Hand-over after the visit to the cell builder

The customer builds robot cells for car-body and battery plants and wants a floor-mounted six-axis robot arm to sell inside them: 400 a year. Their people now move battery trays and heavy grippers with hoists, which is too slow and too coarse.

What it must do:
- Carry 500 kg at the tool flange, with 2,800 mm reach from the first axis to the wrist centre.
- Move every axis at 65°/s or more, and return to a point within ±0.1 mm.
- Turn through a full circle on its base with some overlap, ending on a hard stop that holds against the drive's full torque.
- Tip the tool 100° either way with the tool hose fitted.
- Weigh no more than 2,000 kg, the limit of the customer's crane.

What it meets:
- Tool side: ISO 9409-1, 200 mm hole circle.
- Floor side: a steel frame with eight M24 threads, at 265 and 415 mm from the centre lines, and two 25 mm locating pins on one diagonal, 340 mm from both lines.
- Tool cables and air lines come in a corrugated hose of nominal width 70. The arm has to carry it to the flange without letting it hang.
- Supply is three-phase 400 V from a cabinet that stands apart and isn't part of this job.

Surroundings: a plant hall at 5 to 50 °C, with dust and water jets, so IP65. It works three shifts.

Money: the customer compares us with the big catalogues. The arm without its cabinet should cost us no more than €48,000 to build.

Our side: we machine and assemble heavy castings. Our lathes take nothing longer than 500 mm, and we can't grind gear flanks. Anything that needs either has to be bought or designed round.

---

**What 500 kg does at full stretch**

I split the 2,800 mm into 500 mm from A1 to the shoulder, 1,250 mm to the elbow, and 1,040 mm along with 150 mm up to the wrist centre. The flange is 290 mm further on, so the load hangs 2.59 m from the shoulder: 4,905 N × 2.59 m = 12.7 kNm. The arm's own weight adds about 8.4 kNm (an estimate), so A2 faces 21.1 kNm. At the elbow the load alone makes 4,905 N × 1.34 m = 6.6 kNm. Everything beyond the shoulder must therefore be light.

**Holding up the shoulder**

A drive that holds 21 kNm all day would be nearly twice the size of any other on the arm. A counterweight 1 m behind the shoulder would need about 1,160 kg to take 11.4 kNm, which breaks the 2,000 kg limit. A coil spring that gives 34 to 54 kN over 405 mm stores about 30 kJ, or some 100 kg of wire at 0.3 kJ/kg.

I choose a hydropneumatic cylinder. With a 65 mm bore and a 36 mm rod, oil acts on 2,300 mm². Three 1 L nitrogen accumulators start it at 150 bar and reach about 233 bar at full stroke. With the link level, the rod pulls 236 mm from the shoulder axis, so 48 kN gives the 11.4 kNm. The drive is left with an estimated 9.9 kNm in front and 10.6 kNm when the arm leans back.

A fast stroke at 55 °C may reach 365 bar, so accumulators, seals and bursting plug are 400 bar parts. The plain barrel, 65 inside and 80 outside, then carries 40 × (80² + 65²)/(80² − 65²) = 195 MPa, against a yield of 355 MPa for S355. At the edges of its 8 mm oil holes that can nearly triple, so wall, holes and welds have to be worked out for fatigue. The rod is 566.5 mm long, too long for our lathe. It is sawn and ground, and its seal lead-ins are milled.

**One link arm, cast**

A forked link would need a second bearing at both joints and would block the left side, where the A2 motor sits on its axis. I use one link on the right and accept the twist from its offset. Welded plate would need much fitting at 400 a year; a sand casting brings hubs, rod fork and hose pads in one piece. Base, column, link, wrist body and swing housing are ductile iron.

The link is a hollow box with walls of about 18 mm at the waist, thicker toward the hubs so that these can feed it as it freezes. Near its weakest section it is about 160 × 276 mm, roughly 850 cm³ after the rounded corners. A2's peak torque and the counterbalancer together give (30.2 + 11.4) kNm / 850 cm³ = 49 MPa, against a yield of about 250 MPa.

The forearm is aluminium A356. An iron tube with the same 18 mm wall would add about 54 kg near the elbow, or 0.8 kNm at the shoulder, where only 1.2 kNm is spare in front.

**Two motor sizes for six axes**

The price aim argues against six different motors. A1 to A3 share a 48 Nm servo (130 Nm peak); A4 to A6 share a 22 Nm one (60 Nm peak). Bought cycloidal reducers set the torque and carry the main bearings. At 80% efficiency, A2 gives 48 × 290 × 0.8 = 11.1 kNm rated and 30.2 kNm peak. A1 and A3, both at 240:1, give 9.2 and 25.0. A4 and A5, at 200:1, give 3.5 and 9.6. A6, at 140:1, gives 2.5 and 6.7.

A3 needs 6.6 kNm for the load and an estimated 2 for forearm and wrist. A4 and A5 need 4,905 N × 0.29 m = 1.4 kNm. A6 can hold the load 0.5 m off its axis. On A1 the load's inertia is 500 × 3.09² = 4,770 kg m², so for the load alone the peak torque gives 5.2 rad/s².

We can't grind gear flanks, so every spur gear lies ahead of a reducer, hobbed and case-hardened. A1's 0.1 mm of backlash at a 144 mm radius, divided by 50, moves the flange 0.04 mm at 3.09 m.

**Three drives through one wrist**

With the A5 and A6 motors at the wrist centre, their leads would twist with A4. So the A4 and A5 motors sit at the rear and the A6 motor inside the forearm. At 12.8 kg each, having A5's and A6's 1.35 and 0.58 m further back spares the shoulder 0.24 kNm.

The two long shafts are 767 mm, again beyond the lathe. They are sawn from drawn 17 mm hexagon bar and drive through hexagon sockets, so they need no turning. A4's gear turns its hollow reducer. A5's gear turns a tube through it, with A6's shaft inside that tube. Mitre gears lead A5 into the left cheek, and lead A6 through three spur gears in the right cheek to the flange. Turning A4 or A5 also turns the later drives, which the controller must correct.

**Stopping after more than a circle**

A fixed block would stop A1 short of a full turn. A lug on the turning ring instead drags a lever across to one of two pins, which gives ±185° of travel and a stop at about 186°. Peak torque puts 25.0 kNm / 0.215 m = 116 kN on the lever. At the pin, 40 mm from the contact, its 20 × 38 mm section sees 964 MPa. Mild steel would bend, so it is 450 HB wear steel, which yields at about 1,200 MPa.

**Cables and the tool hose**

Six motor leads, the data cable and the tool cable rise through an 80 mm bore in A1, where they twist up to 185° over about 0.45 m. A 42 mm conduit inside the link is meant for the forearm's leads, but they are drawn as a 38 mm bundle and its bore is 35 mm, so they must be packed closer or the conduit widened. The tool hose runs outside, where it can be changed: over the column, along the link, and through a guide tube on the forearm. A spring there draws it back with 110 to 460 N. It ends on a post clamped round the flange.

**Building and servicing it**

The base is bolted down, then the A1 reducer and the column follow. The link goes on with both its reducers fitted, then the forearm. The wrist is built on a bench and bolted on; the long shafts and rear motors go in from behind. The counterbalancer slides onto its rear pin, swings up into the link's fork and is charged last. The hose clamps, most oil plugs and five of the motors are reached from outside. The wrist's filling plug lies under the forearm sleeve, and the A6 motor comes out with the gear housing. Oil pressure is read at the fill coupling, since there is no fixed gauge.

**Check against the brief**

- 500 kg: not shown. On estimated weights, at 20 °C, A2 needs all of its 11.1 kNm leaning back with the load's centre about 100 mm from the flange's face, and A3 about 9.1 of its 9.2 kNm. A gripper with its load will be centred further out, so both need stronger drives, sized once the parts are weighed and the customer has named that distance.
- Reach: met, 2,801 mm.
- 65°/s: the axes are set for 75 to 130°/s. A2 needs 3,870 rpm at its 80°/s; speed under load is to be tested.
- ±0.1 mm: to be tested.
- Full circle: met, 370°.
- Hard stop: missed by the sums, and to be tested once changed. The lever holds the drive's torque, but its 16 mm pivot gets 47 kN 13 mm above its seat, or 1,520 MPa, and may bend. The stop pin gets 163 kN at the same height, or 1,380 MPa, in a hole in plain iron. A crash at full speed is not covered: at 90°/s the load alone brings 0.5 × 4,770 × 1.57² = 5.9 kJ, and at the drive's peak torque the 6° past the full circle absorb only 25.0 kNm × 0.105 = 2.6 kJ. Pivot and pins must be thicker and sit deeper in the iron, the lever must be thicker too, and the stop needs a buffer for the crash that still leaves the full circle and some overlap; their sizes have to be worked out.
- 100° of tilt with the hose: missed. The wrist alone does ±120°, but with A6 at zero the hose post meets the forearm sleeve at −92°. Past −50° the hose lies on the sleeve. A6 is also limited, so that the hose doesn't wind up. The post must be clamped a quarter turn round the flange, to pass beside the sleeve; the hose's new bend and A6's range have to be tried.
- 2,000 kg: met on the estimate of 1,750 kg; to be weighed.
- Tool and floor patterns: met, with eleven M12 on the 200 mm circle, eight M24 holes at 265 and 415 mm, and two 25 mm pin holes at 340 mm.
- Tool hose: carried and sprung to the flange, within the limits above. Air lines: missed, since the base has no air connection. It needs a fitting in the connector panel and a line through A1's bore into the hose.
- 400 V: met by both motor sizes, rated 400 V.
- IP65: not shown. Spray can reach the backs of the base's sockets through two open 62 mm windows, so they need closed rear housings; the rest is to be tested.
- Three-shift life: to be worked out for reducers, gears and bearings, and tested, also on the twisting cables.
- 5 to 50 °C: the hot-stroke pressure is an estimate, to be tested. At 5 °C the gas pulls about 5% less than at 20 °C (278/293). That takes up to 0.6 of the 1.2 kNm that A2 has spare in front, and about 0.3 of its 0.5 kNm leaning back, so the full load's centre could then lie only about 40 mm from the flange's face; A2's stronger drive must cover that too.
- €48,000: not costed; parts and machining time have to be priced for 400 a year. Two motor sizes, sand castings and hobbed gears serve it.

Three joints need watching. A5's eleven M12 carrier screws hold about 11 × 72 kN × 0.15 × 0.076 m = 9.0 kNm by friction, under the 9.6 kNm peak, so the controller must cap that axis. The elbow's M16 screws press about 290 MPa on the aluminium under their washers. The M8 screws of A5's reducer case have no washers, and at 31 kN each they press 31 kN / 69 mm² = 450 MPa on the aluminium cap. Both exceed the aluminium's yield, and a joint that slips could drop the load. The M8 screws need hardened washers (31 kN / 137 mm² = 226 MPa) and the elbow's a steel plate under each three, its size to be worked out. Loss of preload is to be tested on both.

The model that follows has none of these changes yet. All of them must be in before its release.

design.py (build123d, millimetres) builds the pieces and their assembly, and ends with product, the parts list, where each made piece names the folder of its shop programs. Its other words: bodies: what moves as one, the first standing still; joins: how the copies of a body hold; joints: a tree, each at 0 in the pose drawn; loops: pins that close a linkage; couples: gears, screws, belts and cables; followers: pushed along until they touch; springs: their two ends; cables: drawn only; order: each copy with the way it comes from, and how far; show: about six seconds of the product at work; stands: false if it is held, hung or bolted down; mounted: what a wall, door or bench holds; pushed: stays until it is moved on; part_of: the larger machine; yearly: how many are made in a year; spec: the ratings, loads, sizes and flows of such a product; drives: what moves each axis; tools: tool points with their payload. Part 1 of 5:

FILE: design.py
"""Six-axis arm for 500 kg at 2800 mm, with counterbalancer, forearm sleeve and tool hose."""
import math
from collections import namedtuple
from functools import cache
from itertools import accumulate
from types import SimpleNamespace as Sizes

from build123d import *


# ---------------------------------------------------------------- axes
A2_OUT, A2_UP = 500, 795  # the shoulder, from A1 and from the floor
LINK_LENGTH = 1250  # A2 to A3
ARM_LENGTH, ARM_RISE = 1040, 150  # A3 to the wrist centre
HAND_LENGTH = 290  # wrist centre to the flange's face
POSE = {"A1": 35, "A2": -117.5, "A3": 90.5, "A4": 0, "A5": 0, "A6": 0}
RANGE = {"A1": (-185, 185), "A2": (-130, 20), "A3": (-100, 144), "A4": (-350, 350), "A5": (-120, 120), "A6": (-350, 350)}
SPEED = {"A1": 90, "A2": 80, "A3": 75, "A4": 90, "A5": 83, "A6": 130}

# Each link has x along it and y to the robot's left. At A1 = 0 the arm points to -y.
FLOOR = Location()
COLUMN = Rot(0, 0, POSE["A1"] - 90)
SHOULDER = Pos(A2_OUT, 0, A2_UP)
LINK = COLUMN * SHOULDER * Rot(0, POSE["A2"], 0)
ELBOW = Pos(LINK_LENGTH, 0, 0)
ARM = LINK * ELBOW * Rot(0, POSE["A3"], 0)
RISE = Pos(0, 0, ARM_RISE)
NOSE = ARM * RISE
WRIST = NOSE * Pos(ARM_LENGTH, 0, 0) * Rot(POSE["A4"], 0, 0)
SWING = WRIST * Rot(0, POSE["A5"], 0)
TOOL = SWING * Pos(HAND_LENGTH, 0, 0) * Rot(POSE["A6"], 0, 0)

# Ways in which a round piece's z may point within a link.
UP, DOWN = Location(), Rot(180, 0, 0)
FORE, AFT = Plane.YZ.location, Plane((0, 0, 0), (0, 1, 0), (-1, 0, 0)).location
RIGHT, LEFT = Plane.XZ.location, Plane((0, 0, 0), (1, 0, 0), (0, 1, 0)).location
ADD, CUT = Mode.ADD, Mode.SUBTRACT

PLAY = 0.06  # running fits, on the diameter
TIGHT = 0.03  # press fits that a circlip or a set screw backs, on the diameter
DRIVEN = 0.05  # press fits that hold alone: ground to IT6, in a bore of IT7
BEARING_FIT = 0.012  # a ball bearing's rings are this tight: k5 on the shaft, M7 in the housing
LEAD_IN = 0.5
PITCH = {4: 0.7, 5: 0.8, 6: 1, 8: 1.25, 10: 1.5, 12: 1.75, 16: 2, 24: 3}
TAP_DRILL = {4: 3.3, 5: 4.2, 6: 5, 8: 6.8, 10: 8.5, 12: 10.2, 16: 14, 24: 21}
CLEARANCE = {4: 4.5, 5: 5.5, 6: 6.6, 8: 9, 10: 11, 12: 13.5, 16: 17.5, 24: 26}
CAP_HEAD = {4: (7, 3), 5: (8.5, 4), 6: (10, 5), 8: (13, 6), 10: (16, 8), 12: (18, 10), 16: (24, 14)}  # ISO 4762: across, key
HEX_HEAD = {8: (13, 5.3), 10: (16, 6.4), 24: (36, 15)}  # ISO 4017: across flats, high
NUT_HIGH = 6.8  # ISO 4032 M8
KEY = {6: (6, 3.5, 2.8), 8: (7, 4, 3.3), 10: (8, 5, 3.3)}  # DIN 6885 by width: high, deep in the shaft, deep in the hub


# ---------------------------------------------------------------- ways of modelling
def along(z):
    return Pos(0, 0, z)


def spin(angle):
    return Rot(0, 0, angle)


def evenly(count, first=0):
    return [first + 360 * k / count for k in range(count)]


def polar(r, angle):
    return r * math.cos(math.radians(angle)), r * math.sin(math.radians(angle))


def circle_of(pcd, angles, at=UP, way=UP):
    return [at * Pos(*polar(pcd / 2, a)) * way for a in angles]


def turn(profile, at=UP, mode=ADD):
    """Revolves the corners (r, z) of an outline about the z of at."""
    revolve(at * RIGHT * Face(outline(profile)), Axis(at), mode=mode)


def outline(corners):
    """A closed wire through corners (x, y), or (x, y, fillet); a negative fillet is a chamfer."""
    points, ends, edges = [Vector(*c[:2]) for c in corners], [], []
    for k, (p, c) in enumerate(zip(points, corners)):
        come, go, size = (p - points[k - 1]).normalized(), (points[(k + 1) % len(points)] - p).normalized(), c[2] if len(c) > 2 else 0
        run = -size if size < 0 else size * math.tan(math.radians(come.get_angle(go)) / 2)
        ends.append((p - come * run, come if size > 0 else None, p + go * run))
    for (a, come, b), (c, _, _) in zip(ends, ends[1:] + ends[:1]):
        if (b - a).length > 1e-6:
            edges.append(Edge.make_line(a, b) if come is None else Edge.make_tangent_arc(a, come, b))
        if (c - b).length > 1e-6:
            edges.append(Edge.make_line(b, c))
    return Wire(edges)


def slab(corners, z0, z1, at=UP, mode=ADD, edge=0):
    """Extrudes an outline from z0 to z1; edge rounds the rim at z1."""
    solid = Solid.extrude(along(z0) * Face(outline(corners)), (0, 0, z1 - z0))
    if edge:
        solid = solid.fillet(edge, solid.edges().filter_by_position(Axis.Z, z1, z1))
    add(at * solid, mode=mode)


def oblong(x0, x1, y0, y1, r=0):
    return [(x, y, r) for x, y in ((x0, y0), (x1, y0), (x1, y1), (x0, y1))]


def square(side, r=0):
    return oblong(-side / 2, side / 2, -side / 2, side / 2, r)


def hexagon(flats):
    return [polar(flats / math.sqrt(3), a) for a in evenly(6)]


def disc(d, z0, z1, at=UP, mode=ADD):
    """A cylinder at one place or at several."""
    one = Solid.make_cylinder(d / 2, abs(z1 - z0), Plane.XY.offset(min(z0, z1)))
    add([place * one for place in (at if isinstance(at, list) else [at])], mode=mode)


def ring(bore, d, z0, z1, at=UP, mode=ADD):
    turn(oblong(bore / 2, d / 2, z0, z1), at, mode)


def bore(d, depth, at, stock=0, lead=LEAD_IN):
    """A seat that goes into the face at `at` along its -z, with a lead-in. With stock: the room that is cast for it."""
    r = d / 2 - stock
    mouth = [(r, stock + 1)] if stock else [(r, -lead), (r + lead, 0)]
    turn([(0, stock - depth), (r, stock - depth), *mouth, (0, mouth[-1][1])], at, CUT)


def eased(rows, count):
    """Rows at even steps of their first size, on curves that pass through the given ones without overshooting."""
    rates = [[(v - u) / (b[0] - a[0]) for u, v in zip(a, b)] for a, b in zip(rows, rows[1:])]
    slopes = [rates[0], *([2 * p * q / (p + q) if p * q > 0 else 0 for p, q in zip(a, b)] for a, b in zip(rates, rates[1:])), rates[-1]]
    for i in range(count):
        x = rows[0][0] + (rows[-1][0] - rows[0][0]) * i / (count - 1)
        k = min(sum(r[0] <= x for r in rows), len(rows) - 1) - 1
        h = rows[k + 1][0] - rows[k][0]
        t = (x - rows[k][0]) / h
        yield [(1 + 2 * t) * (1 - t) ** 2 * a + t * (1 - t) ** 2 * h * p + t * t * (3 - 2 * t) * b + t * t * (t - 1) * h * q
               for a, b, p, q in zip(rows[k], rows[k + 1], slopes[k], slopes[k + 1])]


# A flowing skin runs straight between sections that lie close together on its curves
def flow(rows, wall=0, span=None, count=12, mode=ADD, bevel=0):
    """Lofts a body along x through rows (x, y0, y1, z0, z1, corner radius, lean); by lean the section is narrower at y0, and bevel chamfers its corners at y1.
    With wall: the room inside it, over span. A room's core has flat faces and bevelled corners."""
    if span:
        rows = [r for r in eased(rows, int(rows[-1][0] - rows[0][0]) + 1) if span[0] - 0.01 <= r[0] <= span[1] + 0.01]
    runs = accumulate((math.hypot(b[0] - a[0], b[4] - a[4]) for a, b in zip(rows, rows[1:])), initial=0)
    sections = []
    for _, x, y0, y1, z0, z1, r, lean in eased([(run, *row) for run, row in zip(runs, rows)], count):
        y0, y1, z0, z1, r = y0 + wall, y1 - wall, z0 + wall, z1 - wall, max(r - wall, 8)
        wire = outline([(y0, z0 + lean, r), (y1, z0, -bevel or r), (y1, z1, -bevel or r), (y0, z1 - lean, r)])
        if mode is CUT:
            wire = Wire.make_polygon([edge @ t for edge in wire.order_edges() for t in ((0,) if edge.geom_type == GeomType.LINE else (0, 1 / 3, 2 / 3))])
        sections.append(FORE * along(x) * wire)
    add(Solid.make_loft(sections, ruled=True), mode=mode)


def folded(path, t, radius):
    """The section of a sheet that is bent along the middle line path, to an inner radius."""
    points, sides = [Vector(*p) for p in path], {1: [], -1: []}
    ways = [(b - a).normalized() for a, b in zip(points, points[1:])]
    for p, come, go in zip(points, ways[:1] + ways, ways + ways[-1:]):
        left = Vector(0, 0, 1).cross(come + go) / (1 + come.dot(go))
        for side, corners in sides.items():
            q, bend = p + left * side * t / 2, side * come.cross(go).Z
            corners.append((q.X, q.Y, 0 if come is go else radius if bend > 0 else radius + t))
    return sides[1] + sides[-1][::-1]


def stadium(long, wide):
    return oblong(-long / 2, long / 2, -wide / 2, wide / 2, wide / 2)


def swell(outlines, at=UP, mode=ADD, count=0):
    """Lofts a body along z through outlines, given by their z: straight from one to the next, or on a curve through count sections."""
    if count:
        rows = eased([(z, *(size for corner in corners for size in corner)) for z, corners in outlines.items()], count)
        outlines = {z: list(zip(sizes[::3], sizes[1::3], sizes[2::3])) for z, *sizes in rows}
    add(at * Solid.make_loft([along(z) * outline(corners) for z, corners in outlines.items()], ruled=True), mode=mode)


def pad(corners, high, spread, at=UP):
    """A cast pad whose top is the z = 0 of at, and which spreads toward its foot."""
    middle = sum((Vector(*c[:2]) for c in corners), Vector()) / len(corners)
    foot = [(x + math.copysign(spread, x - middle.X), y + math.copysign(spread, y - middle.Y), r + spread) for x, y, r in corners]
    swell({-high: foot, 0: corners}, at)


def rod(d, path):
    """Sweeps a round wire along a path."""
    add(Solid.sweep(Face(Wire.make_circle(d / 2, Plane(path @ 0, z_dir=path % 0))), path))


# A hole goes in along the -z of its place. depth: of the drill's full diameter.
Hole = namedtuple("Hole", "at d depth tap tap_depth pitch reamed", defaults=(0, 0, 0, False))


def drilled(places, d, depth, reamed=False):
    return [Hole(at, d, depth, reamed=reamed) for at in places]


def tapped(places, m, tap_depth, pitch=0):
    d = m - pitch if pitch else TAP_DRILL[m]
    return [Hole(at, d, math.ceil(tap_depth + 2.5 * (pitch or PITCH[m])), m, tap_depth, pitch or PITCH[m]) for at in places]


def drill(holes):
    cutters = []
    for h in holes:
        mouth = [(h.d / 2, -h.tap_depth), (h.tap / 2, -h.tap_depth), (h.tap / 2, 0)] if h.tap else [(h.d / 2, 0)]
        section = RIGHT * Face(outline([(0, -h.depth - 0.3 * h.d), (h.d / 2, -h.depth), *mouth, (0, 0)]))
        cutters.append(h.at * Solid.revolve(section, 360, Axis.Z))
    add(cutters, mode=CUT)


def set_screw_hole(at, wall):
    return [Hole(at, TAP_DRILL[6], wall + 6, 6, wall + 3, PITCH[6])]


def threads(holes):
    return [{"male": False, "d": h.tap, "pitch": h.pitch, "from": list(h.at.position), "to": list((h.at * along(-h.tap_depth)).position)} for h in holes]


def stud(d, z0, z1, pitch=0, at=UP):
    return [{"male": True, "d": d, "pitch": pitch or PITCH[d], "from": list((at * along(z0)).position), "to": list((at * along(z1)).position)}]


def lifted(places, z):
    return [at * along(z) for at in places]


def on(frame, places):
    return [frame * at for at in places]


# ---------------------------------------------------------------- drives
# Servo motors: the flange's face is z = 0 and the shaft points to +z.
MAIN_MOTOR = Sizes(side=180, length=282, notch=32, pilot=130, pcd=200, screw=12, flange=16, shaft=32, reach=80, key=10, rotor=112, rated=48, peak=130)
WRIST_MOTOR = Sizes(side=130, length=240, notch=22, pilot=110, pcd=145, screw=8, flange=12, shaft=24, reach=40, key=8, rotor=68, rated=22, peak=60)
PILOT_HIGH = 4
FACE_SEAL = Sizes(cord=3, deep=2.3, wide=4)  # the O-rings in the faces of motors and reducers: squeezed 23%, grooves filled to 77%
M23 = Sizes(d=23, pitch=1, high=26, engaged=10, plug=28, long=52)  # the motors' sockets and their plugs

# Cycloidal reducers: the carrier's face is z = 0, and the unit lies toward +z. Bolts: size, length, circle, angles. Rings: the O-rings' bores on carrier and case,
A1_UNIT = Sizes(carrier=380, long=88, pilot=160, input=110, case=430, gap=2, rim=490, flange=(19, 92), sunk=0, spigot=424, end=97, end_bore=362, race=12, ratio=50,
                case_bolts=(12, 90, 464, evenly(18, 10)), carrier_bolts=(16, 100, 330, evenly(12, 15)), seat=70, rings=(360, 430))
A2_UNIT = Sizes(carrier=340, long=105, pilot=130, input=56, case=400, gap=10, rim=480, flange=(25, 50), sunk=8, spigot=400, end=117, end_bore=0, race=14, ratio=290,
                case_bolts=(16, 45, 444, evenly(18, 10)), carrier_bolts=(16, 80, 300, evenly(12, 15)), seat=-50, rings=(134, 406))
A3_UNIT = Sizes(carrier=280, long=93, pilot=130, input=56, case=326, gap=10, rim=410, flange=(23, 45), sunk=0, spigot=326, end=105, end_bore=0, race=10, ratio=240,
                case_bolts=(12, 40, 372, evenly(18, 10)), carrier_bolts=(16, 60, 236, [a + b for a in evenly(4) for b in (-17, 0, 17)]), seat=-35, rings=(134, 332))
A4_UNIT = Sizes(carrier=216, long=76, pilot=120, input=60, case=260, gap=3, rim=304, flange=(50, 75), sunk=0, spigot=250, end=80, end_bore=60 + PLAY, race=9, ratio=60,
                case_bolts=(10, 160, 282, evenly(18, 10)), carrier_bolts=(10, 35, 186, [a + b for a in evenly(4) for b in (-24, -12, 0, 12, 24)]), seat=-20, rings=(124, 256))
A5_UNIT = Sizes(carrier=190, long=94, pilot=112, input=52, case=224, gap=8, rim=270, flange=(88, 100), sunk=0, spigot=0, end=100, end_bore=52 + PLAY, race=8, ratio=60,
                case_bolts=(8, 35, 248, evenly(20, 9)), carrier_bolts=(12, 100, 152, range(-130, 131, 26)), seat=82, rings=(172, 210))
A6_UNIT = Sizes(carrier=176, long=70, pilot=100, input=32, case=204, gap=10, rim=244, flange=(55, 73), sunk=0, spigot=190, end=78, end_bore=32 + PLAY, race=7, ratio=140,
                case_bolts=(8, 30, 224, [a + b for a in evenly(4, 45) for b in (-18, -9, 0, 9, 18)]),
                carrier_bolts=(10, 35, 154, [a + b for a in (0, 90, 148, 212, 270) for b in (-14, 0, 14)] + [42, -42]), seat=-20, rings=(104, 196))
SPIGOT, RECESS = 6, 7  # a pilot's length and its seat's depth
SPOT = Sizes(d=28, washer=32, deep=3)  # under the heads of the carriers' bolts; on aluminium they have washers
RACE_WIDE, SEAL_WIDE = 14, 9
LINK_SEAT = 14  # the depth to which the link arm's pockets centre their reducers

BASE_TOP = 300
A2_FACE, A3_FACE = -35, -145  # the carriers' faces, across
A4_FACE, A5_FACE, A6_FACE = 780, 72, 258
A1_AT = along(BASE_TOP)
A2_AT = Pos(0, A2_FACE, 0) * RIGHT
A3_AT = Pos(0, A3_FACE, 0) * RIGHT
A4_AT = Pos(A4_FACE - ARM_LENGTH, 0, 0) * AFT  # from the wrist centre
A5_AT = Pos(0, A5_FACE, 0) * LEFT
A6_AT = Pos(A6_FACE, 0, 0) * AFT


def case_bolts(unit, z, way=UP):
    return circle_of(*unit.case_bolts[2:], along(z), way)


def carrier_bolts(unit, z=0, way=UP):
    return circle_of(*unit.carrier_bolts[2:], along(z), way)


def motor_bolts(motor, at):
    """On the seat, with z toward the motor."""
    return circle_of(motor.pcd, evenly(4, 45), at, DOWN)


# Gears: module, teeth, face width, bore, key width, hub diameter
Gear = namedtuple("Gear", "module teeth face bore key hub long")
A1_PINION = Gear(3, 20, 30, 32, 10, 48, 73)
A1_GEAR = Gear(3, 96, 25, 110, 0, 0, 25)
WRIST_PINION = Gear(2.5, 18, 18, 20, 6, 32, 40)
A4_GEAR = Gear(2.5, 60, 16, 60, 10, 0, 16)
A5_GEAR = Gear(2.5, 60, 16, 40, 8, 54, 22)
CROSS_GEAR = Gear(2.5, 26, 16, 20, 6, 32, 22)
IDLER = Gear(2.5, 26, 16, 22, 0, 30, 19.6)
LARGE_MITRE = Gear(4, 24, 18, 40, 8, 54, 70)  # a mitre gear's length runs from its apex
SMALL_MITRE = Gear(4, 15, 12, 20, 6, 32, 43)
BACKLASH = 0.1


def centres(a, b):
    return a.module * (a.teeth + b.teeth) / 2


A1_MOTOR_AT = Pos(0, centres(A1_PINION, A1_GEAR), 479) * DOWN
A2_MOTOR_AT = SHOULDER * Pos(0, 92, 0) * RIGHT
A3_MOTOR_AT = Pos(0, -80, 0) * RIGHT
ARM_REAR, ARM_NOSE = -190, 590
GEARBOX = Sizes(boss=166, rear=575, wall=648, front=A4_FACE - A4_UNIT.flange[1], middle=60, lip=34, sunk=4)  # the gear housing, from A3
SHAFT_LINES = [FORE * Pos(*polar(centres(WRIST_PINION, A4_GEAR), a)) for a in (30, 150)]  # A4, A5; z runs from A3
REAR_MOTORS_AT = [RISE * line * along(ARM_REAR) for line in SHAFT_LINES]
A6_MOTOR_AT = FORE * along(GEARBOX.rear)
CROSS_PITCH = 2 * centres(CROSS_GEAR, IDLER)  # A5 to the second cross shaft
CROSS_LINES = [Pos(x, 0, 0) * RIGHT for x in (0, CROSS_PITCH)]
IDLER_LINE = Pos(CROSS_PITCH / 2, 0, 0) * RIGHT

# ---------------------------------------------------------------- counterbalancer
# Oil round the rod, on 2300 mm2, presses against 3 L of nitrogen that is precharged to 145 bar. It is filled to 150 bar at 20 C with the rod in (A2 at -100).
# The stroke of 405 mm moves 0.93 L: 233 bar and 54 kN at rest, 365 bar and 84 kN after a fast stroke at 55 C. The bursting plug opens at 400 bar.
# With 500 kg at full stretch it takes 11.4 of the 21.1 kN m on A2. The drive is left with 9.9 kN m at most in front (at +20) and 10.6 bent over backward, and is rated 11.1.
BALANCER_Y = -290
PIVOT = (-460, 755)  # x and z on the column
EYE = (30, 255)  # x and z on the link arm
PIVOT_AT = Pos(PIVOT[0], 0, PIVOT[1]) * RIGHT
EYE_AT = Pos(EYE[0], 0, EYE[1]) * RIGHT
TO_EYE = (SHOULDER * Rot(0, POSE["A2"], 0) * EYE_AT).position - PIVOT_AT.position
CYLINDER = COLUMN * Pos(PIVOT[0], BALANCER_Y, PIVOT[1]) * Rot(0, -math.degrees(math.atan2(TO_EYE.Z, TO_EYE.X)), 0)
PIVOT_PIN = Sizes(d=50, journal=49.97, face=248, deep=70, end=331.5, screws=13)  # the journal is 50 f6, for a wrapped bush to ISO 3547
EYE_PIN = Sizes(d=25, head=70, head_t=8, pcd=48, face=350, recess=76, ear=362, fork=(268, 312), end=232)
BUFFER = Sizes(d=30, high=20, stud=8, stud_long=20)

# ---------------------------------------------------------------- base
BASE = Sizes(half=450, corner=265, plate=30, relief=9, pad=222, neck=416, deck=52, bolts=415, locator=340)
BELL = [(208, 262), (213, 228), (232, 183), (273, 135), (309, 102), (344, 75), (390, 47), (442, 29)]  # r, z
BELL_ROOM = [(172, 248), (184, 218), (206, 168), (252, 115), (290, 80), (326, 51), (356, 24), (372, 4)]
RIB = Sizes(y=160, wide=54, high=76, end=436, holes=(335, 372, 409))  # the fork-lift pockets bolt on here
BASE_WINDOW = Sizes(d=62, at=(262, 148), slope=42)
TOWER = Sizes(half=106, front=264, back=440, top=345, wall=18, roof=62)  # connectors and the A1 stop
PANEL = Sizes(wide=190, high=240, t=4, gasket=3.2, rubber=4, opening=(128, 180), screws=(82, 100))
PANEL_AT = Pos(0, TOWER.back, 175) * LEFT
# The lug of A1 drags the lever to one of its pins, and stops there at 186 degrees; the drive's peak torque puts 116 kN on the lever and 163 kN on the pin.
STOP_LEVER = Sizes(at=Pos(0, 410, TOWER.top), long=153, wide=38, tip=2, t=20, lift=3, end_play=0.2, swing=30, sunk=15, pivot=16, pin=25, pin_long=70, pin_deep=45, pin_r=100)
STOP_LUG = Sizes(out=285, wide=50, z=(45, 78), step=254, half=17, groove=-20)  # it stands on a raised step of the A1 ring, which runs on into the column
CABLE_TUBE = Sizes(d=90, bore=80, z=(246, 470), collar=100, collar_t=5)
OIL_PLUG = Sizes(d=16, pitch=1.5, long=12, collar=21, collar_t=3, key=8)  # DIN 908
A1_DRAIN = Sizes(plug=spin(120) * Pos(BASE.neck / 2, 0, 278) * FORE, long=146, sump=spin(120) * Pos(58, 0, BASE_TOP - RECESS))
EARTH_AT = Pos(TOWER.half, 400, 200) * FORE  # on a spot left bare
FLOOR_BOLTS = [spin(a) * Pos(s * BASE.corner, BASE.bolts, BASE.plate) for a in evenly(4) for s in (-1, 1)]
RIB_HOLES = [Pos(sx * x, sy * RIB.y, RIB.high) for x in RIB.holes for sx in (-1, 1) for sy in (-1, 1)]
PANEL_SCREWS = [Pos(s * PANEL.screws[0], k * PANEL.screws[1]) for s in (-1, 1) for k in (-1, 0, 1)]
STOP_PINS = [STOP_LEVER.at * spin(s * STOP_LEVER.swing) * Pos(s * (STOP_LEVER.wide + STOP_LEVER.pin) / 2, -STOP_LEVER.pin_r) for s in (-1, 1)]


def plug_holes(places, depth):
    return [Hole(at, OIL_PLUG.d - OIL_PLUG.pitch, depth, OIL_PLUG.d, OIL_PLUG.long + 4, OIL_PLUG.pitch) for at in places]


BASE_HOLES = (drilled(FLOOR_BOLTS, 25, 34)  # M24, close fit
              + drilled([Pos(s * BASE.locator, -s * BASE.locator, BASE.plate) for s in (-1, 1)], 25, 34, reamed=True)  # locating pins
              + tapped(RIB_HOLES[:8], 16, 20) + tapped(on(A1_AT, carrier_bolts(A1_UNIT)), 16, 34)
              + tapped(on(PANEL_AT, PANEL_SCREWS), 6, 12) + tapped([STOP_LEVER.at * along(-STOP_LEVER.sunk)], 12, 22) + drilled(STOP_PINS, STOP_LEVER.pin, STOP_LEVER.pin_deep + 2, reamed=True)
              + tapped([EARTH_AT], 8, 17) + plug_holes([A1_DRAIN.plug], A1_DRAIN.long) + drilled([A1_DRAIN.sump], 12, 16))
BASE_CLAMPING = [Hole(at, TAP_DRILL[16], RIB.high, 16, 20, PITCH[16]) for at in RIB_HOLES[8:]]  # these go through


def base_casting(stock=0):
    with BuildPart() as base:
        corners = [(spin(a) * Pos(BASE.half, s * BASE.corner)).position for a in evenly(4) for s in (-1, 1)]
        slab([(p.X, p.Y, 16) for p in corners], -stock, BASE.plate, edge=3)
        with BuildSketch(Plane.YZ) as bell:
            with BuildLine():
                Spline(BELL, tangents=[(0, -1), (1, -0.2)])
                Polyline(BELL[-1], (0, BELL[-1][1]), (0, BASE_TOP + stock), (BASE.neck / 2, BASE_TOP + stock), BELL[0])
            make_face()
        revolve(bell.sketch, Axis.Z)
        for side in (-1, 1):
            slab(oblong(-RIB.end, RIB.end, side * RIB.y - RIB.wide / 2, side * RIB.y + RIB.wide / 2, 8), 20, RIB.high, edge=3)
        slab(oblong(-TOWER.half, TOWER.half, TOWER.front, TOWER.back, 8), 20, TOWER.top + stock)
        turn([*BELL_ROOM, (BELL_ROOM[-1][0], -10), (0, -10), (0, BASE_TOP - BASE.deck)], mode=CUT)
        inside = TOWER.half - TOWER.wall - 8
        slab(oblong(-inside, inside, TOWER.front + TOWER.wall, TOWER.back - TOWER.wall, 15), -10, TOWER.top - TOWER.roof, mode=CUT)
        slab(oblong(-50, 50, 200, 320, 15), -10, 112, mode=CUT)  # the cables' way from the tower
        w, h = PANEL.opening
        slab(oblong(-w / 2, w / 2, -h / 2, h / 2, 12), -30, 1, PANEL_AT, CUT)
        for a in (0, 90):
            slab(oblong(-BASE.pad, BASE.pad, -500, 500), -10, BASE.relief, spin(a), CUT)  # it stands on four pads
        disc(BASE_WINDOW.d, -50, 40, [spin(a) * Pos(BASE_WINDOW.at[0], 0, BASE_WINDOW.at[1]) * Rot(0, 90 - BASE_WINDOW.slope, 0) for a in (0, 180)], CUT)
        bore(A1_UNIT.pilot, RECESS, A1_AT, stock)
        bore(CABLE_TUBE.d, BASE.deck + 10, A1_AT * along(-RECESS), stock)
    return base.part


def make_base():
    with BuildPart() as base:
        add(base_casting())
        disc(STOP_LEVER.pivot + PLAY, -STOP_LEVER.sunk, 0, STOP_LEVER.at, CUT)
        drill(BASE_HOLES + BASE_CLAMPING)
    return base.part


# ---------------------------------------------------------------- column
COLUMN_FOOT = Sizes(z=BASE_TOP + A1_UNIT.flange[1], rim=440, gears=432, room=420, wall=19, tube_bore=96, pinion_bore=76)
COLUMN_ROWS = [(-540, -166, -84, 700, 804, 30, 0), (-505, -172, -74, 648, 832, 32, 2), (-400, -178, -52, 588, 852, 34, 4), (-300, -180, -15, 545, 860, 36, 6), (-200, -178, 30, 500, 862, 38, 4),
               (-80, -172, 62, 452, 864, 40, 0), (60, -160, 68, 444, 868, 40, 0), (180, -132, 79, 446, 890, 40, 0), (300, -92, 94, 456, 945, 38, 0),
               (420, -62, 102, 482, 990, 38, 0), (520, -46, 102, 512, 996, 38, 0), (610, -42, 101, 552, 966, 38, 0), (680, -40, 99, 598, 900, 38, 0), (728, -38, 92, 668, 830, 38, 0)]
COLUMN_NECK = {434: (-236, 236, -236, 236, 235), 456: (-232, 275, -208, 205, 190), 490: (-236, 390, -170, 140, 128), 540: (-280, 470, -150, 76, 70)}  # z: x0, x1, y0, y1, r
A2_DRUM = Sizes(d=504, y=(-48, 104), wall=A2_FACE - A2_UNIT.seat, dish=384, boss=246, sweep=300, chin=-84)
A2_STOP = Sizes(r=278, angle=193.2, thick=46, y=(-60, -165), out=296, wall=310)  # a buffer on each side is met 2 degrees past the range
A2_STOP_AT = SHOULDER * RIGHT * spin(A2_STOP.angle)
BOX = Sizes(at=Pos(-297, -92, 886), long=150, wide=160, high=104, wall=5, screws=(64, 69), port=60, gasket=2, rubber=2.5)
BOX_SCREWS = [Pos(a * BOX.screws[0], b * BOX.screws[1]) for a in (-1, 1) for b in (-1, 1)]
BOARD = Sizes(long=100, wide=110, t=1.6, holes=(44, 49), stand=40, socket_x=41, socket_pitch=28, supply=(19, 48))
BOARD_POSTS = [Pos(a * BOARD.holes[0], b * BOARD.holes[1]) for a in (-1, 1) for b in (-1, 1)]
CONDUIT_PORT = Sizes(d=94, at=Pos(168, -150, 545) * Rot(0, 0, 20) * RIGHT)
HOSE_PORT = Sizes(d=92, bore=77.4, at=Pos(0, -50, 866))
LEAD_PORT = Sizes(d=50, bore=38, at=Pos(150, 79, 760) * LEFT)  # to the A1 and A2 motors
TAB_TOP = 447
HOSE_TAB = Sizes(at=spin(235) * along(TAB_TOP), out=283, wide=46, t=15, screws=[Pos(247, s * 11) for s in (-1, 1)])
TAB_HOLES = [Pos(165, -212, TAB_TOP), HOSE_TAB.at * Pos(269, 0), Pos(-165, 212, TAB_TOP)]
GAUGE_PAD, GAUGE_SCREWS = spin(-100) * Pos(258, 0, 446) * FORE, 17
COLUMN_PLUG = spin(160) * Pos(245, 0, 414) * FORE  # A1 is filled up to here
TUBE_SEAL = Sizes(bore=90, d=110, wide=12)
A2_BUFFERS = [A2_STOP_AT * Pos(A2_STOP.r, s * A2_STOP.thick / 2, 143) * way for s, way in ((1, LEFT), (-1, RIGHT))]
A2_CARRIER_BOLTS = on(SHOULDER * A2_AT, carrier_bolts(A2_UNIT, A2_UNIT.seat, DOWN))
COLUMN_HOLES = (tapped(on(A1_AT, case_bolts(A1_UNIT, A1_UNIT.flange[1], DOWN)), 12, 21) + tapped(motor_bolts(MAIN_MOTOR, A1_MOTOR_AT), 12, 23)
                + tapped(motor_bolts(MAIN_MOTOR, A2_MOTOR_AT), 12, 23) + tapped(on(BOX.at, BOX_SCREWS), 6, 14) + tapped(on(BOX.at, BOARD_POSTS), 4, 10)
                + tapped(A2_BUFFERS[:1], 8, A2_STOP.thick + 3) + tapped([GAUGE_PAD * Pos(s * GAUGE_SCREWS, 0) for s in (-1, 1)], 8, 12)
                + tapped(on(HOSE_TAB.at, HOSE_TAB.screws), 8, HOSE_TAB.t + 3) + plug_holes([COLUMN_PLUG], 38))
A2_CARRIER_HOLES = drilled(A2_CARRIER_BOLTS, CLEARANCE[16], 58)
# Holes right through, by which the casting is held on the machine
COLUMN_CLAMPING = (drilled(circle_of(480, (36, -8), SHOULDER * RIGHT * along(1 - A2_DRUM.y[0])), 13, 132) + drilled([PIVOT_AT * along(PIVOT_PIN.face)], 13, 96)
                   + drilled(TAB_HOLES, 13, 18))


def ring_step(z0, z1):
    s = STOP_LUG
    revolve(spin(-s.half) * RIGHT * Face(outline(oblong(A1_UNIT.rim / 2 - 6, s.step, z0, z1))), Axis.Z, 2 * s.half)


def column_casting(stock=0):
    foot, drum = COLUMN_FOOT, A2_DRUM
    with BuildPart() as column:
        turn([(0, foot.z - stock), (A1_UNIT.rim / 2, foot.z - stock), (A1_UNIT.rim / 2, foot.rim, -7), (190, 462), (0, 468)])
        ring_step(foot.z - stock, foot.rim - 1)
        flow(COLUMN_ROWS, count=48)
        swell({z: oblong(*sizes) for z, sizes in COLUMN_NECK.items()}, count=11)
        turn([(0, 100), (72, 100), (72, 186), (48, PIVOT_PIN.face - 4), (48, PIVOT_PIN.face + stock), (0, PIVOT_PIN.face + stock)], PIVOT_AT)
        # the link arm's hub and its stop lugs swing through here
        turn([(0, -drum.y[0]), (250, -drum.y[0]), (250, 80), (drum.sweep, 87), (drum.sweep + 4, 180), (380, 200), (380, 300), (0, 300)], SHOULDER * RIGHT, CUT)
        turn([(0, -drum.y[1] - 4), (210, -drum.y[1] - 4, 10), (drum.d / 2, -10, 150), (drum.d / 2, -drum.y[0] + 1, -3), (0, -drum.y[0] + 1)], SHOULDER * RIGHT)
        for first, last, r, y in ((-9, 44, 276, 78), (-36, -4, 262, 78), (58, 84, 256, 36)):  # pads for range stops and the zeroing gauge
            arc = [first + (last - first) * k / 4 for k in range(5)]
            corners = [polar(205, first - 6), (*polar(r, first), 8), *((*polar(r + 1, a), 180) for a in arc[1:-1]), (*polar(r, last), 8), polar(205, last + 6)]
            slab(corners, 14, -y, SHOULDER * RIGHT, edge=7)
        slab([(410, 556, 14), (418, 480, 18), (506, 482, 18), (530, 552, 14)], 10, -drum.chin, RIGHT, edge=12)
        slab(oblong(254, A2_STOP.wall, -A2_STOP.thick / 2, A2_STOP.thick / 2, 4), *(-y for y in A2_STOP.y), A2_STOP_AT, edge=4)
        slab(oblong(-BOX.long / 2 - 3, BOX.long / 2 + 3, -BOX.wide / 2 - 3, BOX.wide / 2 + 3, 12), -52, stock, BOX.at)
        slab(square(192, 14), -stock, 38, A1_MOTOR_AT, edge=8)
        slab(oblong(200, HOSE_TAB.out, -HOSE_TAB.wide / 2, HOSE_TAB.wide / 2, 10), -HOSE_TAB.t, 0, HOSE_TAB.at, edge=3)
        for a in (0, 180):
            slab([(100, -215), (170, -236, 14), (200, -200, 14), (200, -130), (100, -130)], TAB_TOP - 13, TAB_TOP, spin(a), edge=3)
        slab(oblong(-28, 28, -18, 18, 6), -40, 0, GAUGE_PAD, edge=3)
        slab(square(196, 14), -stock, -200, A1_MOTOR_AT, CUT)
        # hollows
        flow(COLUMN_ROWS, foot.wall, (-505, 190), 10, CUT)
        slab([(150, 480), (300, 482, 200), (520, 534, 160), (616, 574, 160), (690, 634, 6), (672, 650, 6), (606, 596, 160), (480, 566, 160), (330, 630, 190), (268, 800, 200), (302, 898, 10), (150, 850)], -70, 24, RIGHT, CUT)  # round the back of the drum
        slab([(150, 486), (318, 500, 10), (250, 570, 20), (150, 600)], 20, 64, RIGHT, CUT)
        slab([(150, 486), (290, 496), (290, 518), (150, 518)], 60, 104, RIGHT, CUT)
        slab([(-100, -20), (-100, 56), (-122, 56), (-122, 112, 14), (-200, 66, 30), (-212, -20)], 455, 492, mode=CUT)
        turn([(0, foot.gears - 2), (185, foot.gears - 2), (185, 459), (0, 459)])  # the deck over the gears
        turn([(0, 380), (foot.room / 2, 380), (foot.room / 2, foot.gears, -5), (0, foot.gears)], mode=CUT)
        turn([(0, -drum.wall - SPOT.deep), (drum.dish / 2, -drum.wall - SPOT.deep, -7), (drum.dish / 2, -150), (0, -150)], SHOULDER * RIGHT, CUT)
        turn([(0, 20), (drum.dish / 2, 20, -8), (drum.dish / 2, 50), (drum.dish / 2 - 24, 78), (0, 78)], SHOULDER * Pos(22, 0, 5) * LEFT, CUT)  # behind the pads
        disc(drum.boss, -stock, 82, A2_MOTOR_AT)
        disc(A2_UNIT.case + 8, stock, 30, SHOULDER * A2_AT, CUT)
        disc(A2_UNIT.pilot - 2 * stock, -140, 10, SHOULDER * A2_AT, CUT)
        bore(A1_UNIT.spigot, RECESS, along(foot.z) * DOWN, stock)
        bore(TUBE_SEAL.d, TUBE_SEAL.wide, along(foot.gears) * DOWN, stock)
        disc(foot.tube_bore, 420, 490, mode=CUT)
        bore(MAIN_MOTOR.pilot, RECESS, A1_MOTOR_AT * DOWN, stock)
        disc(foot.pinion_bore, 0, 60, A1_MOTOR_AT, CUT)
        bore(PIVOT_PIN.d, PIVOT_PIN.deep, PIVOT_AT * along(PIVOT_PIN.face), stock)
        disc(44, 40, 110, PIVOT_AT, CUT)  # carries the core's rear end
        disc(BOX.port, -70, 10, BOX.at, CUT)
        for port in (CONDUIT_PORT, HOSE_PORT, LEAD_PORT):
            disc(port.d, -50, 60, port.at, CUT)
    return column.part


def make_column():
    with BuildPart() as column:
        add(column_casting())
        disc(SPOT.d, 0, SPOT.deep, A2_CARRIER_BOLTS, CUT)
        drill(COLUMN_HOLES + COLUMN_CLAMPING + A2_CARRIER_HOLES)
    return column.part


# ---------------------------------------------------------------- link arm
LINK_SKIN = [(-234, -192, -92, 24, 3), (-223, -203, -92, 75, 12), (-190, -204, -92, 138, 10), (-138, -208, -92, 190, 10), (-73, -227, -92, 224, 12), (0, -276, -92, 235, 26),
             (73, -322, -92, 224, 52), (138, -351, -94, 192, 46), (210, -373, -104, 160, 27), (310, -395, -148, 145, 14), (430, -413, -184, 141, 12), (600, -428, -215, 139, 12),
             (760, -429, -240, 138, 11), (910, -412, -252, 138, 9), (1020, -386, -236, 148, 11), (1110, -361, -216, 172, 16), (1187, -341, -198, 195, 19), (1250, -326, -197, 204, 13),
             (1313, -313, -197, 194, 9), (1370, -300, -197, 165, 9), (1415, -293, -197, 120, 10), (1444, -287, -197, 63, 10), (1453, -276, -197, 24, 3)]  # x, y0, y1, half the width, lean
# The hollow: x, y0, y1, z0, z1, corner radius, lean. Flanks and corners are thinnest in the waist and thicken toward the hubs, which feed them
LINK_ROOM = [(0, -244, -150, -156, 156, 30, 20), (140, -332, -130, -160, 160, 30, 44), (230, -358, -130, -128, 128, 20, 16), (330, -381, -175, -124, 124, 10, 12),
             (460, -399, -207, -122, 122, 8, 12), (600, -411, -233, -121, 121, 8, 11), (760, -412, -258, -120, 120, 8, 10), (910, -394, -269, -120, 120, 8, 8),
             (1020, -367, -252, -123, 123, 16, 7), (1120, -326, -240, -104, 104, 24, 10)]
# The ear grows out of the outer face: x; y and z of its root; y of its cheek and the z where that starts; z of its tip; y of its inner side.
EAR_ROWS = [(-96, -212, 120, -224, 160, 206, -180), (-66, -222, 120, -262, 186, 236, -196), (-34, -244, 116, -340, 212, 276, -212), (-4, -264, 110, -358, 206, 308, -222),
            (30, -286, 104, -360, 200, 318, -224), (76, -314, 80, -362, 186, 300, -220), (140, -344, 40, -364, 160, 256, -212), (220, -370, 20, -377, 120, 202, -206),
            (320, -391, 10, -394, 90, 158, -206), (430, -404, 10, -406, 70, 130, -216)]
LOWER_HUB = Sizes(d=482, face=A2_UNIT.flange[1] - A2_FACE, floor=180, window=(-186, 76), half=140)
UPPER_HUB = Sizes(d=416, face=A3_UNIT.flange[1] - A3_FACE, floor=276, dish=158, boss=108)
A2_LUGS = (224, 52.5)  # where the two lugs strike, from the link arm's length toward its back
A3_STOP = Sizes(r=242, angle=15, thick=46, y=197, lugs=(-141.5, 127.5))  # the lugs meet the buffers 2 degrees past the range
PAD_TOP = 442
LINK_PADS = [(x, z) for x in (843, 744, 674, 456) for z in (0, 62)] + [(596, 36)]
# Clamps for hose and conduit, which runs along their x: bore, diameter, width, height of the bore, length of the foot, and the foot's screws
Clamp = namedtuple("Clamp", "bore d wide high foot screws")
CLAMP_SCREWS, CLAMP_FLOOR = [Pos(0, s * 20) for s in (-1, 1)], 10
TALL_CLAMP, LOW_CLAMP = (Clamp(77.4, 100, 52, high, 96, CLAMP_SCREWS) for high in (90, 58))
HOSE_BAND, CONDUIT_HOLDER = Clamp(77.4, 86, 22, 64, 36, [UP]), Clamp(42, 58, 40, 76, 46, [UP])
LINK_CLAMPS = [Pos(x, y, -24) * RIGHT for x, y in ((280, -392), (972, -400))]
CONDUIT_GLAND = Sizes(at=RIGHT * Pos(1112, 42, 281) * spin(16), d=50, high=27, screw=Pos(4, -35), foot=4)
LINK_PLUGS = [hub * RIGHT * Pos(x, s * z, floor) for hub, x, z, floor in ((UP, 6, 96, LOWER_HUB.floor), (ELBOW, 0, 90, UPPER_HUB.floor)) for s in (-1, 1)]
# In the lower window a tube and two wire stays keep the cable set's slack off the casting's edge. They are screwed to a cast ledge.
LEDGE = Sizes(x=(-76, -26), half=72, top=191, wedge=45, slope=18)
CABLE_GUARD = Sizes(at=RIGHT * Pos(-66, 0, LEDGE.top + 1) * Rot(0, -LEDGE.slope, 0), d=55, wall=1.5, flat=40, long=168, screws=[Pos(20, s * 25) for s in (-1, 1)])
STAY = Sizes(at=[RIGHT * Pos(-42, s * 58, LEDGE.top) for s in (-1, 1)], d=5, eye=7.5, long=104)
EYE_PIN_SCREWS = circle_of(EYE_PIN.pcd, evenly(4, 45), EYE_AT * along(EYE_PIN.face))
LINK_HOLES = (tapped(on(A2_AT, case_bolts(A2_UNIT, A2_UNIT.flange[1], DOWN)), 16, 32) + tapped(on(ELBOW * A3_AT, case_bolts(A3_UNIT, A3_UNIT.flange[1], DOWN)), 12, 22)
              + tapped([RIGHT * Pos(x, z, PAD_TOP) for x, z in LINK_PADS], 8, 15) + tapped([a * b for a in LINK_CLAMPS for b in CLAMP_SCREWS], 8, 18)
              + drilled([EYE_AT * along(EYE_PIN.face)], EYE_PIN.d, 130, reamed=True) + tapped(EYE_PIN_SCREWS, 6, 15)
              + tapped(on(CABLE_GUARD.at, CABLE_GUARD.screws) + STAY.at, 8, 16) + tapped([CONDUIT_GLAND.at * CONDUIT_GLAND.screw], 6, 12))
LINK_CLAMPING = plug_holes(LINK_PLUGS, 32)  # to fill and drain A2 and A3; on the machine the casting is held by them


def clamp_seat(inset=0):
    return oblong(inset - 42, 42 - inset, inset - 64, 64 - inset, 12)


def link_casting(stock=0):
    low, top = LOWER_HUB, UPPER_HUB
    with BuildPart() as link:
        flow([(x, y0, y1, -half, half, 13, lean) for x, y0, y1, half, lean in LINK_SKIN], count=104, bevel=10)
        turn([(0, low.face - stock), (low.d / 2, low.face - stock), (low.d / 2, 112), (low.d / 2 - 16, 128), (0, 128)], RIGHT)
        turn([(0, top.face - stock), (top.d / 2, top.face - stock), (top.d / 2, 214), (top.d / 2 - 16, 230), (0, 230)], ELBOW * RIGHT)
        add(Solid.make_loft([FORE * along(x) * outline([(root_y, root_z), (cheek_y, cheek_z, 50), (cheek_y, tip, 13), (inner, tip, -9), (inner, root_z)])
                             for x, root_y, root_z, cheek_y, cheek_z, tip, inner in eased(EAR_ROWS, 36)], ruled=True))
        turn([(0, 226), (50, 226), (50, EYE_PIN.ear), (0, EYE_PIN.ear)], EYE_AT)
        slab([(205, 0), (A2_STOP.out - 2, 0, 4), (A2_STOP.out - 2, 16, 14), (205, 105)], 115, 175, RIGHT * spin(A2_LUGS[0]), edge=3)
        slab([(205, 0), (205, -70), (A2_STOP.out - 2, -24, 10), (A2_STOP.out - 2, 0, 4)], 115, 175, RIGHT * spin(A2_LUGS[1]), edge=3)
        for angle, side in zip(A3_STOP.lugs, (-1, 1)):
            slab([(180, 0), (A3_STOP.r + 18, 0, 4), (A3_STOP.r + 18, side * 22, 8), (180, side * 60)], top.face + 1, 240, ELBOW * RIGHT * spin(angle), edge=3)
        for x, z in LINK_PADS:
            pad(oblong(x - 20, x + 20, z - 14, z + 14, 6), 40 + stock, 10, RIGHT * along(PAD_TOP + stock))
        for at in LINK_CLAMPS:
            pad(oblong(-30, 30, -52, 52, 8), 16, 16, at)
            slab(oblong(-29, 29, -51, 51, 8), -1, stock, at)
            slab(clamp_seat(), stock, 30, at, CUT)
        # the hollow, and the windows through which the cable set goes in and comes out
        flow(LINK_ROOM, count=11, mode=CUT)
        slab([(108, 108), (262, 108), (200, 180, 40), (112, 232, 14)], 245, 326, RIGHT, CUT)  # up into the ear
        disc(low.d - 50, 100, low.floor + 0.5, RIGHT)
        disc(top.d - 54, 210, top.floor + 1, ELBOW * RIGHT)
        (x0, x1), half = low.window, low.half
        mouth = lambda inset: [(x0 + 1.5 * inset, inset - half, 136 - inset), (x1, inset - half, 112 - inset), (x1, half - inset, 112 - inset), (x0 + 1.5 * inset, half - inset, 136 - inset)]
        swell({low.floor: mouth(26), low.floor + 4: mouth(15), low.floor + 12: mouth(6), low.floor + 26: mouth(0), 350: mouth(-3)}, RIGHT, CUT)
        pad(oblong(*LEDGE.x, -LEDGE.half, LEDGE.half, 6), 16, 4, RIGHT * along(LEDGE.top))
        slab(oblong(0, CABLE_GUARD.flat, -LEDGE.wedge, LEDGE.wedge, 4), -18, 0, CABLE_GUARD.at)
        turn([(0, top.floor), (top.boss, top.floor), (top.boss + 16, top.floor - 7), (top.dish - 12, top.floor - 7), (top.dish - 4, top.floor + 2), (top.dish + 4, 400), (0, 400)], ELBOW * RIGHT, CUT)
        turn([(0, top.floor + 3), (84, top.floor + 3), (104, 400), (0, 400)], ELBOW * RIGHT * Pos(-86, 20), CUT)  # the scoop from which the conduit comes
        slab(oblong(-18, 18, -46, 10, 8), -20, 0, CONDUIT_GLAND.at)
        sweep_of_rod = [(*polar(70, -25), 20), polar(260, 30), polar(260, 125), polar(330, 200), polar(260, 218), (*polar(62, 280), 20)]
        slab(sweep_of_rod, *EYE_PIN.fork, EYE_AT, CUT)
        bore(EYE_PIN.recess, EYE_PIN.ear + 10 - EYE_PIN.face, EYE_AT * along(EYE_PIN.ear + 10), stock)
        for unit, at in ((A2_UNIT, A2_AT), (A3_UNIT, ELBOW * A3_AT)):
            turn([(0, 0), (unit.spigot / 2 - 4, 0), (unit.spigot / 2 - 4, unit.end + 4, -4), (0, unit.end + 4)], at, CUT)
            bore(unit.spigot, LINK_SEAT, at * along(unit.flange[1]) * DOWN, stock)
    return link.part


def make_link_arm():
    with BuildPart() as link:
        add(link_casting())
        drill(LINK_HOLES + LINK_CLAMPING)
    return link.part

# ---------------------------------------------------------------- arm
ARM_ROWS = [(ARM_REAR + 12, -148, 148, 130, 270, 24, 0), (-90, -146, 146, 120, 275, 40, 0), (10, -143, 143, 98, 280, 58, 0), (130, -143, 143, 48, 287, 92, 0),
            (260, -150, 150, 6, 298, 138, 0), (400, -158, 158, -8, 308, 155, 0), (575, -159, 159, -9, 309, 156, 0)]
ARM_WALL, ARM_ROOM, MOTOR_WELL = 18, 244, 284
A3_DRUM = Sizes(d=432, y=(-150, -48), wall=A3_FACE - A3_UNIT.seat)
ARM_WEB = {20: (320, -120), 44: (384, -168), 85: (388, -188), 120: (325, -180), 141: (230, -150)}  # to the right: how far out, how low
# The sleeve's halves are butted in a slanted plane, and each has a shallow dimple at its rear edge
SLEEVE = Sizes(t=3.2, seam=0.2, slant=33, rear=568, shoulder=812, blend=70, front=858, hole=192, screw_at=581, seat=328, dimple=(620, 28, 9))
SLEEVE_SCREWS = [FORE * spin(SLEEVE.slant + a) * Pos(SLEEVE.seat / 2, 0, SLEEVE.screw_at) * FORE for a in (67, -73, 247, 107)]
A3_STOP_AT = RIGHT * spin(A3_STOP.angle)
HORN_ROOT = {100: (190, 312, 76), 140: (196, 302, 56), 160: (208, 290, 34), 182: (223, 278, 22)}  # the blended root of the stop's horn, to the right: from and to which radius, half its width
A3_BUFFERS = [A3_STOP_AT * Pos(A3_STOP.r, s * A3_STOP.thick / 2, A3_STOP.y) * way for s, way in ((1, LEFT), (-1, RIGHT))]
A3_CARRIER_BOLTS = on(A3_AT, carrier_bolts(A3_UNIT, A3_UNIT.seat, DOWN))
GUIDE = Sizes(at=RISE * Pos(248, 0, 313) * Rot(0, 5, 0), holders=(-250, 250), below=76, wide=156, t=4, back=32, drop=40, bolts=(52, 26))
RAIL = Sizes(z=165, waist=56, narrows=(20, 90, 290, 372), top=12, screws=[Pos(x, s * y) for x, y in ((10, 34), (345, 46)) for s in (-1, 1)])
RAIL_PADS = on(RISE * along(RAIL.z), RAIL.screws)
SHELF = Sizes(t=4, x=(286, 462), y=(-304, -160), z=24, top=70)
SHELF_SCREWS = [Pos(x, SHELF.y[1], 54) * RIGHT for x in (340, 446)]
UNDER_CLAMP = RISE * Pos(412, -44, -164) * DOWN * spin(90)
ARM_POCKET = RISE * Pos(486, -80, -137) * Rot(-30, 0, 0) * DOWN
ARM_WINDOW = RISE * Pos(403, 158, 0) * LEFT  # for the A6 motor's leads
P_CLIP = Sizes(bore=42, band=3, wide=15, foot=2, screw=Pos(31, 0))
ARM_CLIPS = [Pos(328, 14, -14) * DOWN * spin(180), *(Pos(x, 151, 168) * LEFT * spin(-90) for x in (40, -100))]  # for the conduit's end; for the rear motors' leads
ARM_HOLES = (tapped(motor_bolts(MAIN_MOTOR, A3_MOTOR_AT), 12, 26) + [h for at in REAR_MOTORS_AT for h in tapped(motor_bolts(WRIST_MOTOR, at), 8, 21)]
             + tapped(circle_of(*A4_UNIT.case_bolts[2:], RISE * FORE * along(ARM_NOSE)), 10, 24) + tapped(on(RISE, SLEEVE_SCREWS), 6, 12)
             + tapped(A3_BUFFERS[:1], 8, A3_STOP.thick + 3) + tapped(RAIL_PADS, 8, 19)
             + tapped(on(RISE, SHELF_SCREWS), 8, 19) + tapped([UNDER_CLAMP], 8, 18) + tapped([at * P_CLIP.screw for at in ARM_CLIPS], 6, 13))
A3_CARRIER_HOLES = drilled(A3_CARRIER_BOLTS, CLEARANCE[16], 42)
# Holes right through, by which the casting is held on the machine
ARM_PLUG_SUNK = 6
ARM_PLUGS = [Pos(ARM_REAR + ARM_PLUG_SUNK, 0, z) * AFT for z in (182, 236)]
ARM_CLAMPING = drilled(circle_of(368, (170, 225, 280), RIGHT * along(-A3_DRUM.y[0])), 13, 110) + plug_holes(ARM_PLUGS, 28)


def arm_casting(stock=0):
    drum = A3_DRUM
    with BuildPart() as arm:
        flow(ARM_ROWS, count=24)
        slab(oblong(-152, 152, 126, 273, 14), ARM_REAR - stock, ARM_REAR + 26, FORE, edge=3)
        turn([(0, 545), (160, 545), (SLEEVE.seat / 2, 562), (SLEEVE.seat / 2, ARM_NOSE + GEARBOX.sunk + stock), (0, ARM_NOSE + GEARBOX.sunk + stock)], RISE * FORE)
        turn([(0, -drum.y[1]), (184, -drum.y[1], -6), (drum.d / 2, 122, 80), (drum.d / 2, -drum.y[0], -3), (0, -drum.y[0])], RIGHT)
        web = lambda out, low: [(0, 60, 20), (20, low, 40), (out - 176, low + 8, 150), (out + 20, 130, 30), (60, 190, 20)]
        swell({y: web(*sizes) for y, sizes in ARM_WEB.items()}, RIGHT, count=12)
        half = A3_STOP.thick / 2
        horn = lambda end: [(-half, 96), (half, 96), (half, end, 8), (-half, end, 8)]
        swell({A3_STOP.r - 20: horn(A3_STOP.y + 24), A3_STOP.r + 20: horn(A3_STOP.y + 24), A3_STOP.r + 40: horn(A3_STOP.y - 20), A3_STOP.r + 92: horn(112)}, A3_STOP_AT * FORE)
        swell({y: oblong(r0, r1, -w, w, 10) for y, (r0, r1, w) in HORN_ROOT.items()}, A3_STOP_AT, count=9)
        slab(oblong(195, 246, -15, 15, 10), 95, 140, RIGHT * spin(-47), edge=4)  # for the zeroing gauge
        for at in RAIL_PADS + on(RISE, SHELF_SCREWS) + [UNDER_CLAMP]:
            turn([(0, 0), (17, 0, -1.5), (23, -44), (0, -44)], at)
        for at in ARM_CLIPS:
            slab(oblong(-8, 42, -12, 12, 6), -22, 0, at, edge=2)
        # hollows
        flow(ARM_ROWS, ARM_WALL, (ARM_REAR + 30, 540), 9, CUT)
        slab([(168, 90), (296, 90), (258, -20, 100), (200, -128, 50), (112, -148, 8), (168, -50, 140)], 44, 104, RIGHT, CUT)  # down into the web
        slab(oblong(-17, 17, 100, 300), ARM_REAR - 10, ARM_REAR + ARM_PLUG_SUNK, FORE, CUT)  # between the motors' pads
        disc(ARM_ROOM, 520, ARM_NOSE + 10, RISE * FORE, CUT)
        bore(A4_UNIT.rim, GEARBOX.sunk, RISE * FORE * along(ARM_NOSE + GEARBOX.sunk), stock)
        slab([(-105, 118), (0, 185, 120), (105, 118)], -131, 131, RIGHT)  # the roof of the motor's well
        disc(MOTOR_WELL, -200, -drum.wall - SPOT.deep, RIGHT, CUT)
        slab(square(MAIN_MOTOR.side + 4, 42), -stock, 36, A3_MOTOR_AT)
        disc(A3_UNIT.case + 8, stock, 30, A3_AT, CUT)
        disc(A3_UNIT.pilot - 2 * stock, -80, 10, A3_AT, CUT)
        for at in REAR_MOTORS_AT:
            bore(WRIST_MOTOR.pilot, RECESS, at * DOWN, stock)
            disc(54, 0, 45, at, CUT)
        slab([(-34, 0, 6), (30, -40, 6), (30, 40, 6)], 10, -11, ARM_POCKET, CUT)
        slab(oblong(-50, 36, -42, 42, 24), -34, 20, ARM_WINDOW, CUT)
    return arm.part


def make_arm():
    with BuildPart() as arm:
        add(arm_casting())
        disc(SPOT.washer, 0, SPOT.deep, A3_CARRIER_BOLTS, CUT)
        drill(ARM_HOLES + ARM_CLAMPING + A3_CARRIER_HOLES)
    return arm.part


# ---------------------------------------------------------------- wrist
WRIST_REAR = A4_FACE - ARM_LENGTH
WRIST_BODY = Sizes(flange=A4_UNIT.carrier, flange_t=-A4_UNIT.seat, neck=(152, 126), head=136, right=76, room=108, side_flange=208)
SPOOL = [(68, 8), (76, 30), (104, 52)]  # the head's flare: r, y
SUPPORT = Sizes(bore=70, d=110, shoulder=102, deep=21, seal=8)  # the seat of a ball bearing 16014 and its seal
INPUT_SLEEVE = Sizes(flange=120, flange_t=8, seat=30, d=84, long=184, bore=58)
GUARD = Sizes(t=3, y=(-62, 52), wrap=138, neck=65, draft=0.3)
NECK_PLUG = Rot(140, 0, 0) * Pos(-78, 0, 72)
GUARD_SCREWS = [LEFT * spin(a) * Pos(WRIST_BODY.head / 2, 0, -34) * FORE for a in (-45, 45)]
A4_CARRIER_BOLTS = on(A4_AT, carrier_bolts(A4_UNIT, -WRIST_BODY.flange_t, DOWN))
WRIST_HOLES = drilled(A4_CARRIER_BOLTS, CLEARANCE[10], WRIST_BODY.flange_t + 2) + tapped(on(A5_AT, carrier_bolts(A5_UNIT)), 12, 22) + tapped(GUARD_SCREWS, 5, 7)
NECK_HOLE = plug_holes([NECK_PLUG], 22)
